**Background**

Walkers, campers and picnickers want one pocket knife for food, small repairs and a bottle of wine. Retailers and clubs want the same knife as a gift under their own names. We need a folding pocket knife with several tools, in a traditional style that ages well. It sells in the upper middle of the market: cost matters, but feel and finish matter more.

**Goals**

- Jobs: slice and whittle, do fine cutting, saw branches, open cans and 26 mm crown caps (6 mm high), turn screws that take a 5.5 x 0.8 mm tip, pierce and stitch leather, file nails, and pull corks.
- Main cutting edge at least 55 mm long.
- Every tool opens with a thumbnail at no more than 20 N, and stays open or shut by itself.
- Nothing sharp catches in a pocket when shut.
- Both grip faces are free of fasteners, so that a name can be engraved.

**Constraints**

- 50,000 knives a year.
- Shut, at most 125 x 35 x 20 mm and 160 g.
- Carry laws in our markets: blades may not lock, and no cutting edge may exceed 76 mm.
- 100 N on the main blade in the cutting direction, anywhere along its edge.
- A stuck cork takes 500 N. Corks are 38 to 49 mm long, in an 18.5 mm bore.
- Must hang from a split ring of 1 to 1.5 mm wire.
- Lives in damp pockets with food acids and grit; it is wiped, not machine washed.
- The maker has presses, machining, grinding, heat treatment, welding, woodworking, polishing and assembly, and buys in moulding, casting, forging, coating, wire, strip and standard hardware.

# The design

## What the loads ask for

Eight tools must fit in 20 mm of thickness. Two loads size the steel:

- **Whittling:** 100 N at the point of a 76 mm blade gives 7.6 N m at its pivot.
- **A stuck cork:** 500 N. Pulled in line with the handle, at a skin friction of 0.4, this needs a squeeze of 500 / (2 x 0.4) = 625 N, too much for most hands. The corkscrew must stand across the handle, as a T-grip.

## Eight tools in four layers

Two tools, the main blade and the saw, need the full handle length. A layer has one pivot at each end, so the other three front tools need two more layers. The back edge takes the rest.

| Question | Chosen | Alternative | Why it loses |
|---|---|---|---|
| Layout | four layers, three pivots | eight tools side by side | 8 x 1.85 + 7 x 0.6 + 2 x 0.8 = 20.6 mm before any grip |
| Holding tools | one spring per layer for both edges | a second spring for the back tool | another 5 mm leaf makes the knife about 36.6 mm wide |
| Open position | spring and stop | lock | not legal to carry |
| Grip faces | glued wood over hidden rivets | wood riveted through | fasteners show |
| Grip material | rosewood | moulded plastic | the volume pays for a mould, but it suits a traditional gift less |

From the rear, the layers hold:

1. main blade and file
2. saw and awl
3. small blade
4. can opener, cap lifter with driver, and corkscrew

The worm is 7.6 mm across and reaches 3.35 mm behind the middle of its layer. That fills layer 3, so a spacer takes the back pivot there. A cutout in the back edge, right through the handle's thickness, makes room for the worm and lets a nail reach the awl and file.

The stack is 4 x 1.85 + 3 x 0.6 + 2 x 0.8 = 10.8 mm. Two 3.5 mm scales make it 17.8 mm.

## One spring, three tangs

Each spring rests on a tang or spacer at the back pivot and presses on another at each end. Its free shape has 2 mm of preload in the upper arm. Fitted, it rocks on its seat and shares this between both ends, about 0.7 mm each after pivot play.

The end tangs are square, with flats 3.8 mm from the pivot. The heel has a 1.2 mm radius, so its corner stands (3.8 - 1.2) x √2 + 1.2 = 4.9 mm out and lifts the spring 1.1 mm. A flat at the heel gives a half stop. The back tangs lift the spring's middle 0.65 mm.

End tools stop at 177 degrees and back tools at 92. Both stop short of the tang's next flat, so the spring still presses them onto the stop and takes up play. A kick on each end tang holds the blades' edges about 1.5 mm off the spring.

## Where the whittling load goes

The open blade's shoulder butts against the spring's end about 6.1 mm from the pivot line. The thrust is 7,600 / 6.1 = 1,250 N. It runs along the spring into the anchor pin, through a slot that is close lengthwise and free across. It passes 3.4 mm in front of that pin, so it also bends the spring, by 1,250 x 3.4 = 4,250 N mm. I haven't yet added this to the preload.

A pin carries this between two plates whose middles are 2.55 mm apart. Its bending moment is 625 x (1.275 - 0.45) = 516 N mm. On 2.5 mm wire that is 340 MPa, against about 500 MPa yield for drawn 304. A 2 mm pin would see 660 MPa. The 0.6 mm divider sees 625 / (2.5 x 0.6) = 420 MPa in bearing, which calls for hard strip.

## Pulling the cork

The worm has 3.5 turns at 7.8 mm pitch, 27 mm in all, so it stays inside a 38 mm cork and reaches just over halfway through a 49 mm one. At 7.6 mm across, it clears the 18.5 mm bore. Its tail lies 3.47 mm off the pull line. On 2.7 mm wire, 500 x 3.47 / 1.93 = 900 MPa of bending plus 90 MPa of tension makes about 990 MPa. That is some 0.7 of yield for spring-tempered 420, though the tight bend next to the tail sees more. Its radius is only 2.45 mm, which raises the stress on its inside by up to 1.7 times and may use up the margin. If the full sum shows that it yields, the wire must be thicker.

A worm forge could draw tang and worm from one rod. Coiled wire welded to a blanked tang avoids a bought-in forging, at the price of a weld to watch.

## Materials and processes at 50,000 a year

| Pieces | Material | Process | What it asks of the shape |
|---|---|---|---|
| Blades, saw, openers, awl, file | 420 stainless, 1.8 mm | blank, nick, harden, grind, blacken | one thickness, rounded corners, bevels that run out |
| 4 backsprings | 420, 1.85 mm | blank in free shape, temper, grind sides and three bearing faces | smooth tapers |
| 4 spacers | 420, 1.85 mm | blank, harden, grind with the springs | the back one is drilled, as its rim is too narrow to pierce |
| Corkscrew and tang | 420 | coil wire, weld to blanked tang, temper together, grind point | one wire size, even pitch |
| 2 liners, 3 dividers | hard 301, 0.8 and 0.6 mm | pierce all holes at one station, blank, blacken | enough sheet round each hole |
| 4 pins | 304 wire, 2.5 mm | head one end, rivet the other | small heads |
| 8 collars | brass, 0.8 mm | pierce and blank | plain rings |
| 2 scales | rosewood, 3.5 mm | rout, sand, oil | grain lengthwise, flat glue face, inside radii larger than the cutter |

We buy strip, wire, boards, epoxy, oil and the blackening, but no finished parts.

Springs and spacers are ground 0.05 mm thicker than the tangs. The plates close on them, and the tools keep that play. Collars and heads stand 1.4 mm proud, under blind pockets 1.8 mm deep, so 1.7 mm of wood covers them.

## Loading four springs at once

1. Weld, temper and finish the corkscrew.
2. Set the four rear collars in a fixture, stand the bottom, back and anchor pins in theirs, and lay on the rear liner.
3. Lay in each layer with its spring slack and its top piece off its place, with a divider between layers.
4. Close with the front liner. Press the three top spacers and the cap lifter home, which loads all four springs, and push the top pin through.
5. Add the front collars and rivet until the plates just close on the springs. Try every tool for snap.
6. Degrease, glue on both scales, and hone.

## Check against the brief

| Target | Verdict |
|---|---|
| 125 x 35 x 20 mm | met: 110 x 31.6 x 17.8 mm, over eye, hump and back tangs |
| 160 g | met: 140 g calculated |
| Main edge at least 55 mm, none over 76 mm | met: about 62 mm |
| No lock | met: a push on the spine folds any blade |
| 100 N along the main edge | pins met at the point, the worst place: 340 of 500 MPa; spring not shown: work out its bending, and widen its lower arm if it yields |
| 500 N on a cork | straight wire at 0.7 of yield; bend and weld to be calculated, then tested, also in 49 mm corks |
| At most 20 N at the nail | estimated 8 to 17 N; to be tested |
| Stays open and shut | to be tested |
| Caps, cans, screws, saw, awl, file | to be tested |
| Nothing sharp catches | edges face inward and a lobe shields the back points, but the cutout is open; to be tested in cloth |
| Plain grip faces | met: 1.7 mm of wood over the rivets |
| Split ring | met: two turns of 1.5 mm wire take 3.0 mm of a 3.4 mm hole |
| Damp, acid and grit | stainless, but unsealed; to be tested |
| Cost | not costed; parts and labour to be priced before release |

Weak spots still open:

- Spring strain is estimated at 0.49%, just under my 0.5% limit. Two tools of one layer held at their peaks together bring the spring to about yield. Less preload or a slimmer upper arm must lower this.
- A rivet set too hard makes a spring bind. The riveting tool needs a force limit, set in trials, as a fixed stop can't follow the sheets' thickness.
- The cap lifter opens past the eye, so the ring may have to be swung aside. The buyer must say whether that will do.
- A hard squeeze on the shut saw's spine, estimated at 55 N, brings its teeth onto the spring. A kick further from the pivot would resist this better.

design.py (build123d, millimetres) builds the pieces and their assembly, and ends with product, the parts list, where each made piece names the folder of its shop programs. Its other words: bodies: what moves as one, the first standing still; joins: how the copies of a body hold; joints: a tree, each at 0 in the pose drawn; holds_by: the pair that keeps a setting, or hand, or load; stops: copies that meet at the end of a range; followers: pushed along until they touch; springs: their two ends; order: each copy with the way it comes from, and how far; show: about six seconds of the product at work; stands: false if it is held, hung or bolted down; set: formed after fitting; yearly: how many are made in a year; spec: the ratings, loads, sizes and flows of such a product.

FILE: design.py
"""Folding pocket multitool: four slipjoint layers riveted between liners, with glued rosewood scales."""
from math import degrees, radians, sqrt, tan

from build123d import *


# Outlines are corners (x, y, radius).
# Handle pieces and springs: origin at the butt, y toward the eye, x toward the front edge.
# Tools: origin at the pivot, x toward the tip, y toward the spine.

# The stack. Springs and spacers are ground SIDE_PLAY thicker than the tangs, and the rivets are spun down until
# the plates just close on them, so that each layer keeps its own play whatever the sheets measure
LINER_T, DIVIDER_T, TOOL_T, SCALE_T, SIDE_PLAY = 0.8, 0.6, 1.8, 3.5, 0.05
LAYER_T = TOOL_T + SIDE_PLAY
LAYER_PITCH = LAYER_T + DIVIDER_T
STACK = 2 * LINER_T + 3 * DIVIDER_T + 4 * LAYER_T
LAYERS = MAIN_LAYER, SAW_LAYER, SMALL_LAYER, OPENER_LAYER = [(k - 1.5) * LAYER_PITCH for k in range(4)]

# Rivets
TOP, BOTTOM, BACK, ANCHOR = (3.5, 95), (3.5, 10.3), (-10.5, 45.5), (-6, 17.5)
PINS = [TOP, BOTTOM, BACK, ANCHOR]
PIN_D, HOLE_D, PIN_LEAD = 2.5, 2.6, 0.3
HEAD_D, HEAD_H, HEAD_R = 3.8, 0.6, 0.3
COLLAR_D, COLLAR_T = 4.5, 0.8
GRIP = STACK + 2 * COLLAR_T
POCKET_D, POCKET_DEPTH = 5, 1.8

# Handle
SCALE_CHAMFER = 1.2
BUTT = [(-15.2, 39, 60), (-12.3, 19.5, 100), (-5.1, 1.3, 8), (0.5, 0, 5), (7.4, 0.7, 7)]
FRONT_EDGE = [(11, 9, 40), (12.9, 18.6, 4), (9.7, 36, 130), (9, 57, 130), (11.6, 77, 100), (13, 85.1, 13),
              (11.3, 94.5, 25), (5.2, 102.5, 10)]
APEX = [(-0.5, 106.3, 3.5)]
GUARD = [(-6, 99.5, 30), (-9.4, 93, 3.5), (-3.5, 86.7, 10)]
CUTOUT = [(-6.4, 68, 120), (-7.8, 55, 9), (-14.3, 50.9, 2.5)]
GUARD_PROUD = 0.6  # the steel stands proud of the wood round the worm's point
STEEL_GUARD = [(x - GUARD_PROUD, y, r) for x, y, r in GUARD]
DIVIDER_EDGE = [(11, 9, 20), (12.2, 15.5, 2), (4, 21, 6), (4, 79, 6), (13, 85.1, 2),
                *FRONT_EDGE[-2:]]  # cut down between the tangs, but still between the shut edges
EYE, EYE_R, EYE_HOLE = (-0.7, 107), 3, 3.4
EYE_RIM = [(EYE[0] + x, EYE[1] + y, r) for x, y, r in [
    (2.1, -2, 0.4), (EYE_R, -0.9, 2.4), (EYE_R, EYE_R, 2.95), (-EYE_R, EYE_R, 2.95), (-EYE_R, -1.3, 2.9), (-1.7, -2.7, 0.4)]]
SCALE = BUTT + FRONT_EDGE + APEX + GUARD + CUTOUT
LINER = BUTT + FRONT_EDGE + APEX + STEEL_GUARD + CUTOUT
REAR_LINER = BUTT + FRONT_EDGE + EYE_RIM + STEEL_GUARD + CUTOUT  # the eye lies as far as it can from the cap lifter's swing
DIVIDER = BUTT + DIVIDER_EDGE + APEX + STEEL_GUARD + CUTOUT

# Tang of the end tools: the heel's corners lift the spring, the kick stops it shut and the shoulder open
OPEN_END = 177  # short of the tang's flat, so that the spring still turns the tool and holds its shoulder on the stop
TANG, HEEL_R, SHOULDER, KICK = 3.8, 1.2, 4.5, 11
END_TANG = [(KICK, -TANG, 1), (-TANG, -TANG, HEEL_R), (-TANG, TANG, HEEL_R), (SHOULDER, TANG, 0.4)]
EDGE = -2.3  # the cutting edges lie this far from the pivot, clear of the springs
RICASSO = (KICK + 1.5, EDGE, 1)
PLUNGE = KICK + 3  # where the bevels start
LAND = 0.01  # half the width of a honed edge

# Main blade
BELLY, MAIN_POINT = (62, EDGE, 45), (76, 4.5, 0.3)
MAIN_BLADE = END_TANG + [(SHOULDER, 8.6, 0.8), (41.7, 10.9, 200), (64.5, 11.3, 20), MAIN_POINT, BELLY, RICASSO]
BLADE_ANGLE, HONE_ANGLE, HONE_AT = 5, 20, 0.2  # each side; the flat grind ends HONE_AT from the middle

# Small blade with a thumb hump; its point lies in line with the pivot, so that a thrust doesn't fold it
SMALL_BELLY, SMALL_POINT = (48, EDGE, 25), (55.4, 0, 0.3)
SMALL_BLADE = END_TANG + [(SHOULDER, 7.3, 0.8), (29.6, 7.3, 6), (38.6, 14.1, 6.5), SMALL_POINT, SMALL_BELLY, RICASSO]

# Saw: V gullets cross it askew, in turn left and right, which leaves two rows of points with bevelled flanks
GULLETS, TOOTH_PITCH, TOOTH_H, GULLET_ANGLE, FLEAM = 22, 2.5, 2.6, 60, 20
SAW_START, SAW_END, GULLET = PLUNGE + 3, 76, EDGE + TOOTH_H
SAW_SPINE, SAW_SPINE_T, SAW_TAPER = 9.8, 1.3, 1.5  # ground thinner from the teeth to the spine, so that it runs free
SAW = END_TANG + [(SHOULDER, 8.6, 0.8), (35, SAW_SPINE, 200), (66, SAW_SPINE, 100), (SAW_END, 9.6, 1.5), (SAW_END, 1, 2),
                  (SAW_START + GULLETS * TOOTH_PITCH, EDGE, 1), RICASSO]

# Cap lifter with an ISO 2380 driver 5.5 x 0.8; the hook takes a 26 mm crown cap, 6 high
HOOK_BACK, CAP_THROAT = -2.9, 3.2
DRIVER_X, DRIVER_Y, DRIVER_W, DRIVER_T, DRIVER_ANGLE = 38.7, 1, 5.5, 0.8, 5
CAP_LIFTER = END_TANG + [
    (SHOULDER, 8.2, 0.8), (31.3, 9.6, 4), (DRIVER_X, DRIVER_Y + DRIVER_W, 0.5), (DRIVER_X, DRIVER_Y, 0.5), (33, DRIVER_Y, 3),
    (28, CAP_THROAT, 4), (18.5, CAP_THROAT, 2.2), (18.5, -1.2, 2), (23, -2.4, 0.5), (23, -3.7, 0.5), (KICK + 1.2, HOOK_BACK, 1)]

# Can opener
CAN_HEEL, CAN_POINT, CAN_ANGLE = (27, -1, 0.5), (39.5, 1.5, 0.3), 30
CAN_OPENER = END_TANG + [(SHOULDER, 9.5, 0.8), (23.5, 10.8, 25), (32.5, 8.1, 12), CAN_POINT, CAN_HEEL, (26, 4.5, 1.5),
                         (16.5, 4.5, 2.5), (16.5, -0.4, 2), (22, -1.6, 0.5), (22, HOOK_BACK, 0.5), (KICK + 1.2, HOOK_BACK, 1)]

# Nail nicks: x and y of the deepest point, and the side along z. A leaning disc cutter leaves those of the end tools,
# and a dovetail cutter the square ledges of the stiffer back tools
NICK_D, NICK_W, NICK_DEPTH, NICK_LEAN, DOVETAIL = 25, 3, 0.75, 20, 60
SMALL_NICK, CAN_NICK, CAP_NICK = (38.9, 10, -1), (24.5, 8.2, -1), (26.5, 8.3, 1)
SAW_NICK = (48, 8.7, -1)  # in the gap between the cap lifter and the hump
MAIN_NICK, AWL_NICK, FILE_NICK = (36, 9.2, 1), (31, 1.2, -1), (31, -1.4, -1)  # on the rear, each clear of its neighbour

# Tang of the back tools: the heel leans further than the horn lets it turn, so that the spring holds it on the horn
BACK_TANG, BACK_SPINE, BACK_HEEL_R, BACK_KICK = 3, 5.3, 1.7, 9.5
OPEN_BACK, HEEL_LEAN = 92, tan(radians(7))
BACK_HEEL = [(BACK_KICK, -BACK_TANG, 1), (-BACK_TANG * (1 + HEEL_LEAN), -BACK_TANG, BACK_HEEL_R),
             (BACK_SPINE * HEEL_LEAN - BACK_TANG, BACK_SPINE, 1.3)]

# Awl
AWL_HEEL, AWL_SWELL, AWL_POINT, AWL_ANGLE = (15, -1.1, 20), (37, -3.5, 15), (44.3, -2.6, 0.4), 40
AWL = BACK_HEEL + [(6, BACK_SPINE, 8), (13, 3.5, 15), (27, 2.7, 60), (37.8, 1.9, 5), AWL_POINT, AWL_SWELL, AWL_HEEL, (12, -0.7, 2)]
AWL_EYE, AWL_EYE_D = (37.3, -1), 2.2

# File: slanted ratchet teeth, each with an upright face toward the tip; its spine lies under the awl's nick
FILE = BACK_HEEL + [(6, BACK_SPINE, 8), (13, 3, 15), (26, -0.3, 20), (34, -0.3, 6), (38.5, 0.7, 3), (44, -2.9, 0.6), (43.4, -4, 0.5), (41.3, -3.4, 3),
                    (38.5, -4.1, 5), (36, -4, 1.5), (34.5, -4.7, 1.5), (12, -2.7, 3)]
CUTS, CUT_START, CUT_PITCH, CUT_RELIEF, CUT_SLANT = 25, 13, 0.85, 20, 12
CUT_DEPTH, CUT_REACH = CUT_PITCH * tan(radians(CUT_RELIEF)), 10
FIRST_CUT = Pos(CUT_START, 0, TOOL_T / 2) * Rot(0, 0, CUT_SLANT)

# Corkscrew, right-handed, its axis along the tang. The worm's tail is welded into a rebate of a full tang, end and side,
# and both are hardened as one, where a worm forge draws them from one rod
WIRE_D, WORM_R = 2.7, 2.45  # of one thickness up to its last turn
WORM_PITCH, WORM_TURNS = 7.8, 3.5
WORM_L = WORM_TURNS * WORM_PITCH
TAIL_FROM, TAIL_TO, TAIL_CHAMFER = 6.5, 12.6, 0.5
TAIL_Y, TAIL_Z = BACK_SPINE - WIRE_D / 2, (WIRE_D - TOOL_T) / 2  # flush with the tang's spine and rear face
REBATE = BACK_SPINE - WIRE_D
CORKSCREW_TANG = BACK_HEEL + [(TAIL_FROM, BACK_SPINE, 0.5), (TAIL_FROM, REBATE, 0.5), (TAIL_TO - 0.6, REBATE, 0.6)]
WORM_BASE = Plane((TAIL_TO + WORM_R, TAIL_Y - WORM_R * sqrt(2), TAIL_Z), x_dir=(0, 1, 1), z_dir=(1, 0, 0))
POINT_AT = WORM_L - WIRE_D / 2 - 0.1  # an outer and an inner cone meet here, and draw the last half turn out to a needle
CONE_ANGLE, CONE_W = 60, 1.4
CONE_H = CONE_W * tan(radians(CONE_ANGLE))

# Backspring, the same in all layers. The back tang carries its middle, and the end tangs hold both arms back; where a layer has
# no tool, a spacer stands for the tang. It is drawn free, as it is blanked, with the whole PRELOAD in the upper arm: fitted, it
PRELOAD, SEAT_LIFT, TOUCH, STOP_GAP = 2, 0.7, 0.03, 0.03
UPPER_ROOT, ARM_W, FOOT_W = (-4, 60), 3.2, 6.6
UPPER_TURN = degrees(PRELOAD / (TOP[1] - UPPER_ROOT[1]))
FACE, SEAT = TOP[0] - TANG, BACK[0] + BACK_TANG - TOUCH  # where it bears on the end tangs and on the back tang
SLOT_L, SLOT_AT = 4.2, (ANCHOR[0] + 0.4, ANCHOR[1])  # close on the anchor pin lengthwise, to take the shoulders' thrust; free across


def turned(corners, about, angle):
    """The corners, turned about a point."""
    arms = [(Vector(x - about[0], y - about[1]).rotate(Axis.Z, angle), r) for x, y, r in corners]
    return [(about[0] + arm.X, about[1] + arm.Y, r) for arm, r in arms]


def reach(width):
    """How far an arm runs past the pivot to meet the open tool's shoulder, so far behind its face."""
    return SHOULDER - STOP_GAP + (TANG + width) * tan(radians(180 - OPEN_END))


UPPER_ARM = turned([(-2.5, 68, 60), (FACE, TOP[1] - KICK - 1, 10), (FACE, TOP[1] + reach(0), 0.6), (FACE - ARM_W, TOP[1] + reach(ARM_W), 0.6),
                    (-3.5, 84, 60), (-6.4, 68, 60)], UPPER_ROOT, -UPPER_TURN)
HORN = turned([(BACK[0] + x, BACK[1] + BACK_SPINE + STOP_GAP, 0.6) for x in (3.3, 4.8)], BACK, 90 + OPEN_BACK)
MIDDLE = [(SEAT, BACK[1] + BACK_KICK + 1, 20), (SEAT, 40.5, 4.5), (-11.8, 37.6, 1.8), *HORN, (-15.3, 37.8, 2)]
FOOT = [(-14.4, 33, 30), (-12.2, 19.5, 80), (FACE - FOOT_W, BOTTOM[1] - reach(FOOT_W), 1), (FACE + TOUCH, BOTTOM[1] - reach(0), 0.6),
        (FACE + TOUCH, BOTTOM[1] + KICK + 0.5, 0.6)]
BAY = [(-8.9, BOTTOM[1] + KICK + 0.5, 4), (-10, 31.7, 4), (-2.3, 36, 7), (-2.5, 55, 100)]
BACKSPRING = UPPER_ARM + MIDDLE + FOOT + BAY


def past(start, end, by=4):
    """The point beyond the end of an edge, where its bevel has run out."""
    a, b = Vector(start[:2]), Vector(end[:2])
    return tuple(b + (b - a).normalized() * by)[:2]


def both_sides(edge, z, angle):
    return [(edge, z, angle), (edge, -z, -angle)]


# Bevels: the edge, the height from which the bevel rises, and its angle
MAIN_EDGE = [(PLUNGE, EDGE), BELLY, past(BELLY, MAIN_POINT)]
SMALL_EDGE = [(PLUNGE, EDGE), SMALL_BELLY, past(SMALL_BELLY, SMALL_POINT)]
MAIN_BEVELS = both_sides(MAIN_EDGE, HONE_AT, BLADE_ANGLE) + both_sides(MAIN_EDGE, LAND, HONE_ANGLE)
SMALL_BEVELS = both_sides(SMALL_EDGE, HONE_AT, BLADE_ANGLE) + both_sides(SMALL_EDGE, LAND, HONE_ANGLE)
SAW_FLANKS = both_sides([(SAW_END + 2, SAW_SPINE), (PLUNGE, SAW_SPINE)], SAW_SPINE_T / 2, SAW_TAPER)
CAP_BEVELS = both_sides([(DRIVER_X, DRIVER_Y - 2), (DRIVER_X, DRIVER_Y + 10)], DRIVER_T / 2, DRIVER_ANGLE)
CAN_BEVELS = [([past(CAN_POINT, CAN_HEEL, 2), past(CAN_HEEL, CAN_POINT)], 2 * LAND - TOOL_T / 2, CAN_ANGLE)]
AWL_BEVELS = [([AWL_HEEL[:2], AWL_SWELL, past(AWL_SWELL, AWL_POINT)], TOOL_T / 2 - 2 * LAND, -AWL_ANGLE)]


def outline(corners):
    """A face inside rounded corners."""
    with BuildSketch() as sketch:
        Polygon(*[corner[:2] for corner in corners], align=None)
        for x, y, radius in corners:
            fillet(sketch.vertices().sort_by_distance((x, y, 0))[0], radius)
    return sketch.face() if sketch.face().normal_at().Z > 0 else -sketch.face()


def plate(corners, thickness, holes=()):
    """A pierced blank, centred on z = 0."""
    with BuildPart() as blank:
        extrude(outline(corners), amount=thickness / 2, both=True)
        for hole in holes:
            with Locations(hole):
                Hole(HOLE_D / 2)
    return blank.part


def washer(diameter, thickness):
    with BuildPart() as ring:
        Cylinder(diameter / 2, thickness)
        Hole(HOLE_D / 2)
    return ring.part


def edge_path(edge):
    """A straight edge, or one with a rounded corner."""
    with BuildLine() as path:
        if len(edge) > 2:
            FilletPolyline(*[corner[:2] for corner in edge], radius=edge[1][2])
        else:
            Line(*edge)
    return path.wire()


def bevel(edge, z, angle):
    """What the wheel takes off left of an edge, rising from z; a negative angle grinds the underside."""
    top = (TOOL_T / 2 + 0.1) * (1 if angle > 0 else -1)
    slope, path = tan(radians(angle)), edge_path(edge)
    along = (Vector(edge[1][:2]) - Vector(edge[0][:2])).normalized()
    with BuildPart() as wedge:
        with BuildSketch(Plane(edge[0][:2], x_dir=along.rotate(Axis.Z, 90), z_dir=along)):
            Polygon((-0.1, z - 0.1 * slope), ((top - z) / slope, top), (-0.1, top), align=None)
        sweep(path=path)
    return wedge.part


def nick_cutter(x, y, side, lean):
    """The middle of the cutter's face that leaves the ledge, with z along its arbor."""
    return Pos(x, y, side * (TOOL_T / 2 - NICK_DEPTH)) * Rot(90 - side * lean, 0, 0) * Pos(0, side * NICK_D / 2)


def ground_tool(corners, bevels, nick, square=False):
    on_ledge = (Align.CENTER, Align.CENTER, Align.MIN)
    with BuildPart() as tool:
        add(plate(corners, TOOL_T, [(0, 0)]))
        for edge, z, angle in bevels:
            add(bevel(edge, z, angle), mode=Mode.SUBTRACT)
        with Locations(nick_cutter(*nick, 0 if square else NICK_LEAN)):
            if square:
                Cone(NICK_D / 2, NICK_D / 2 - NICK_W / tan(radians(DOVETAIL)), NICK_W, align=on_ledge, mode=Mode.SUBTRACT)
            else:
                Cylinder(NICK_D / 2, NICK_W, align=on_ledge, mode=Mode.SUBTRACT)
    return tool.part


def make_main_blade():
    return ground_tool(MAIN_BLADE, MAIN_BEVELS, MAIN_NICK)


def make_small_blade():
    return ground_tool(SMALL_BLADE, SMALL_BEVELS, SMALL_NICK)


def make_saw():
    depth = TOOTH_H + 1
    half = depth * tan(radians(GULLET_ANGLE / 2))
    with BuildPart() as saw:
        add(ground_tool(SAW, SAW_FLANKS, SAW_NICK))
        with BuildSketch(*[Pos(SAW_START + k * TOOTH_PITCH, GULLET) * Rot(0, (-1) ** k * FLEAM, 0) for k in range(GULLETS)]):
            Polygon((0, 0), (-half, -depth), (half, -depth), align=None)
        extrude(amount=TOOL_T, both=True, mode=Mode.SUBTRACT)
    return saw.part


def make_cap_lifter():
    return ground_tool(CAP_LIFTER, CAP_BEVELS, CAP_NICK)


def make_can_opener():
    return ground_tool(CAN_OPENER, CAN_BEVELS, CAN_NICK)


def make_awl():
    with BuildPart() as awl:
        add(ground_tool(AWL, AWL_BEVELS, AWL_NICK, square=True))
        with Locations(AWL_EYE):
            Hole(AWL_EYE_D / 2)
    return awl.part


def make_file():
    with BuildPart() as file:
        add(ground_tool(FILE, [], FILE_NICK, square=True))
        with BuildSketch(FIRST_CUT * Rot(90, 0, 0)):
            with Locations(*[(k * CUT_PITCH, 0) for k in range(CUTS)]):
                Polygon((0, -CUT_DEPTH), (2 * CUT_PITCH, CUT_DEPTH), (0, CUT_DEPTH), align=None)
        extrude(amount=CUT_REACH, both=True, mode=Mode.SUBTRACT)
    return file.part


def make_corkscrew_tang():
    return plate(CORKSCREW_TANG, TOOL_T, [(0, 0)])


def make_corkscrew():
    start, into_coil = Vector(TAIL_TO, TAIL_Y, TAIL_Z), WORM_BASE.y_dir
    with BuildPart() as worm:
        with BuildSketch(Plane(start, z_dir=(1, 0, 0))):
            Circle(WIRE_D / 2)
        extrude(amount=TAIL_FROM - TAIL_TO)
        chamfer(faces().sort_by(Axis.X)[0].edges(), TAIL_CHAMFER)
        revolve(faces().sort_by(Axis.X)[-1], Axis(start + into_coil * WORM_R, WORM_BASE.z_dir.cross(into_coil)), 90)
        coil = WORM_BASE * Edge.make_helix(WORM_PITCH, WORM_L, WORM_R)
        sweep(faces().filter_by(GeomType.PLANE).sort_by(Axis.X)[-1], coil, is_frenet=True)
        with BuildSketch(WORM_BASE.location * Pos(WORM_R, 0, POINT_AT) * Rot(90, 0, 0)):
            Polygon((0, 0), (CONE_W, -CONE_H), (CONE_W, 2 * WIRE_D), (-CONE_W, 2 * WIRE_D), (-CONE_W, -CONE_H), align=None)
        revolve(axis=Axis(WORM_BASE.origin, WORM_BASE.z_dir), mode=Mode.SUBTRACT)
    return worm.part


def make_backspring():
    with BuildPart() as spring:
        add(plate(BACKSPRING, LAYER_T))
        with BuildSketch():
            with Locations(SLOT_AT):
                SlotOverall(SLOT_L, HOLE_D)
        extrude(amount=LAYER_T, both=True, mode=Mode.SUBTRACT)
    return spring.part


def make_spacer():
    return washer(2 * TANG, LAYER_T)


def make_back_spacer():
    return washer(2 * BACK_TANG, LAYER_T)


def make_liner():
    return plate(LINER, LINER_T, PINS)


def make_rear_liner():
    with BuildPart() as liner:
        add(plate(REAR_LINER, LINER_T, PINS))
        with Locations(EYE):
            Hole(EYE_HOLE / 2)
    return liner.part


def make_divider():
    return plate(DIVIDER, DIVIDER_T, PINS)


def make_collar():
    return washer(COLLAR_D, COLLAR_T)


def make_pin():
    with BuildPart() as pin:
        Cylinder(HEAD_D / 2, GRIP + 2 * HEAD_H)
        fillet(pin.edges().filter_by(GeomType.CIRCLE), HEAD_R)
        Cylinder(HEAD_D, GRIP, mode=Mode.SUBTRACT)
        Cylinder(PIN_D / 2, GRIP)
    return pin.part


def make_front_scale():
    with BuildPart() as wood:
        extrude(outline(SCALE), amount=SCALE_T)
        chamfer(wood.edges().group_by(Axis.Z)[-1], SCALE_CHAMFER)
        with BuildSketch():  # pockets over the collars
            with Locations(*PINS):
                Circle(POCKET_D / 2)
        extrude(amount=POCKET_DEPTH, mode=Mode.SUBTRACT)
    return wood.part


def make_rear_scale():
    return mirror(make_front_scale(), Plane.XY)


def place(at, z, turn=Rot(0, 0, 0)):
    """A place in the stack, z from its middle. The knife stands on its butt, with its front scale toward -y."""
    return Location(Plane.XZ) * Pos(*at, z) * turn


DOWN, ALONG = Rot(0, 0, -90), Rot(0, 0, 90)
UP = ALONG * Rot(180, 0, 0)

if __name__ == "__main__":
    ORIGIN = (0, 0)
    divider, spring, spacer, collar, pin = make_divider(), make_backspring(), make_spacer(), make_collar(), make_pin()
    assembly = Compound(children=[
        place(ORIGIN, -(STACK - LINER_T) / 2) * make_rear_liner(),  # Rear liner-1
        place(ORIGIN, (STACK - LINER_T) / 2) * make_liner(),  # Liner-1
        *[place(ORIGIN, z + LAYER_PITCH / 2) * divider for z in LAYERS[:-1]],  # Divider
        *[place(at, 0) * pin for at in PINS],  # Pin
        *[place(at, way * (STACK + COLLAR_T) / 2) * collar for way in (-1, 1) for at in PINS],  # Collar
        *[place(ORIGIN, z) * spring for z in LAYERS],  # Backspring
        *[place(TOP, z) * spacer for z in LAYERS[:-1]],  # Spacer
        place(BOTTOM, MAIN_LAYER, UP) * make_main_blade(),  # Main blade-1
        place(BACK, MAIN_LAYER, ALONG) * make_file(),  # File-1
        place(BOTTOM, SAW_LAYER, UP) * make_saw(),  # Saw-1
        place(BACK, SAW_LAYER, ALONG) * make_awl(),  # Awl-1
        place(BOTTOM, SMALL_LAYER, UP) * make_small_blade(),  # Small blade-1
        place(BACK, SMALL_LAYER) * make_back_spacer(),  # Back spacer-1
        place(TOP, OPENER_LAYER, DOWN) * make_cap_lifter(),  # Cap lifter-1
        place(BOTTOM, OPENER_LAYER, UP) * make_can_opener(),  # Can opener-1
        place(BACK, OPENER_LAYER, ALONG) * make_corkscrew_tang(),  # Corkscrew tang-1
        place(BACK, OPENER_LAYER, ALONG) * make_corkscrew(),  # Corkscrew-1
        place(ORIGIN, STACK / 2) * make_front_scale(),  # Front scale-1
        place(ORIGIN, -STACK / 2) * make_rear_scale(),  # Rear scale-1
    ])

FRONT, REAR = [0, -1, 0], [0, 1, 0]
AXES = {TOP: FRONT, BOTTOM: REAR, BACK: FRONT}
OPEN = {TOP: OPEN_END, BOTTOM: OPEN_END, BACK: OPEN_BACK}
# Each tool: the piece that its spring bears on, its pivot, and its layer counted from the rear
TOOLS = {"main blade": ("Main blade", BOTTOM, 1), "file": ("File", BACK, 1), "saw": ("Saw", BOTTOM, 2), "awl": ("Awl", BACK, 2),
         "small blade": ("Small blade", BOTTOM, 3),
         "can opener": ("Can opener", BOTTOM, 4), "corkscrew": ("Corkscrew tang", BACK, 4), "cap lifter": ("Cap lifter", TOP, 4)}
SEATS = {layer: tang for tang, pivot, layer in TOOLS.values() if pivot == BACK}
STEEL = [*[tang for tang, _, _ in TOOLS.values()], "Corkscrew", "Backspring", "Spacer", "Back spacer"]
WORM = Plane(place(BACK, OPENER_LAYER, ALONG) * WORM_BASE.offset(WORM_L / 2).location)


def spot(at, layer):
    """A point of that layer in the product's frame."""
    return list(place(at, LAYERS[layer - 1]).position)


def piece(name, material, finish):
    return {"folder": name.lower().replace(" ", "_"), "material": material, "finish": finish}


def put(*copies, way=FRONT):
    return {"put": list(copies), "from": way, "travel": 25}


def load_layer(layer, bottom, back, top):
    """A layer is laid in slack, with its top piece off its place; a fixture presses that home before the top pin goes through."""
    return [put(bottom), put(back), put(top), {**put(f"Backspring-{layer}"), "aside": {top: [1.2 * PRELOAD, 0, 0]}}]


product = {
    "name": "Folding pocket multitool",
    "yearly": 50000,
    "pieces": {
        **{name: piece(name, "stainless steel 420", "blackened steel") for name in STEEL},
        **{name: piece(name, "stainless spring steel 301", "blackened steel") for name in ("Liner", "Rear liner", "Divider")},
        **{name: piece(name, "rosewood", "rosewood") for name in ("Front scale", "Rear scale")},
        "Collar": piece("Collar", "brass C260", "brass"),
        "Pin": {**piece("Pin", "stainless steel 304", "stainless steel"), "set": True},
    },
    "bodies": {"handle": ["Rear liner-1"], **{tool: [f"{tang}-1"] for tool, (tang, _, _) in TOOLS.items()},
               "corkscrew": ["Corkscrew tang-1", "Corkscrew-1"], **{f"spring {layer}": [f"Backspring-{layer}"] for layer in SEATS}},
    "joins": [*[[f"Pin-{k}", f"Collar-{k + 4}", "stake"] for k in (1, 2, 3, 4)], ["Corkscrew-1", "Corkscrew tang-1", "weld"],
              ["Rear scale-1", "Rear liner-1", "glue"], ["Front scale-1", "Liner-1", "glue"]],
    "joints": [
        *[{"name": tool, "type": "hinge", "on": "handle", "moves": tool, "at": spot(pivot, layer), "axis": AXES[pivot],
           "range": [0, OPEN[pivot]], "holds_by": [f"Backspring-{layer}", f"{tang}-1"]} for tool, (tang, pivot, layer) in TOOLS.items()],
        *[{"name": f"spring {layer}", "type": "slide", "on": "handle", "moves": f"spring {layer}", "at": spot(ANCHOR, layer),
           "axis": [1, 0, 0], "range": [0, SEAT_LIFT]} for layer in SEATS],
    ],
    "followers": [{"joint": f"spring {layer}", "between": [f"Backspring-{layer}", f"{tang}-1"], "toward": -1}
                  for layer, tang in SEATS.items()],
    "springs": [{"copy": f"Backspring-{layer}", "from": [tool, spot(BOTTOM, layer)],
                 "to": ["cap lifter" if tool == "can opener" else "handle", spot(TOP, layer)]}
                for tool, (_, pivot, layer) in TOOLS.items() if pivot == BOTTOM],
    "stops": [{"joint": tool, "at": at, "between": [f"{tang}-1", f"Backspring-{layer}"]}
              for tool, (tang, pivot, layer) in TOOLS.items() for at in (0, OPEN[pivot])],
    "order": [
        {"group": "corkscrew", "steps": [put("Corkscrew tang-1"), put("Corkscrew-1")]},
        put("Rear liner-1"), put(*[f"Collar-{k}" for k in (1, 2, 3, 4)], way=REAR), put("Pin-2", "Pin-3", "Pin-4", way=REAR),
        *load_layer(1, "Main blade-1", "File-1", "Spacer-1"), put("Divider-1"),
        *load_layer(2, "Saw-1", "Awl-1", "Spacer-2"), put("Divider-2"),
        *load_layer(3, "Small blade-1", "Back spacer-1", "Spacer-3"), put("Divider-3"),
        *load_layer(4, "Can opener-1", "@corkscrew", "Cap lifter-1"), put("Liner-1"), put("Pin-1", way=REAR),
        put(*[f"Collar-{k}" for k in (5, 6, 7, 8)]), put("Front scale-1"), put("Rear scale-1", way=REAR),
    ],
    "show": [{"move": {"main blade": OPEN_END, "cap lifter": OPEN_END}, "seconds": 1.3},
             {"move": {"saw": 135, "small blade": 90, "can opener": 45}, "seconds": 1.1},
             {"move": {"main blade": 0, "saw": 0, "small blade": 0, "can opener": 0}, "seconds": 1.1},
             {"move": {"cap lifter": 0, "awl": OPEN_BACK, "file": 45}, "seconds": 0.9},
             {"move": {"awl": 0, "file": 0}, "seconds": 0.7},
             {"move": {"corkscrew": OPEN_BACK}, "seconds": 1}],
    "stands": False,
    "spec": {"size": [31.6, 17.8, 110], "grams": 140,
             "loads": [{"on": "Corkscrew-1", "newtons": 500, "way": list(WORM.z_dir), "at": list(WORM.origin)},  # a stuck cork
                       {"joint": "main blade", "newtons": 100}]},  # whittling
}
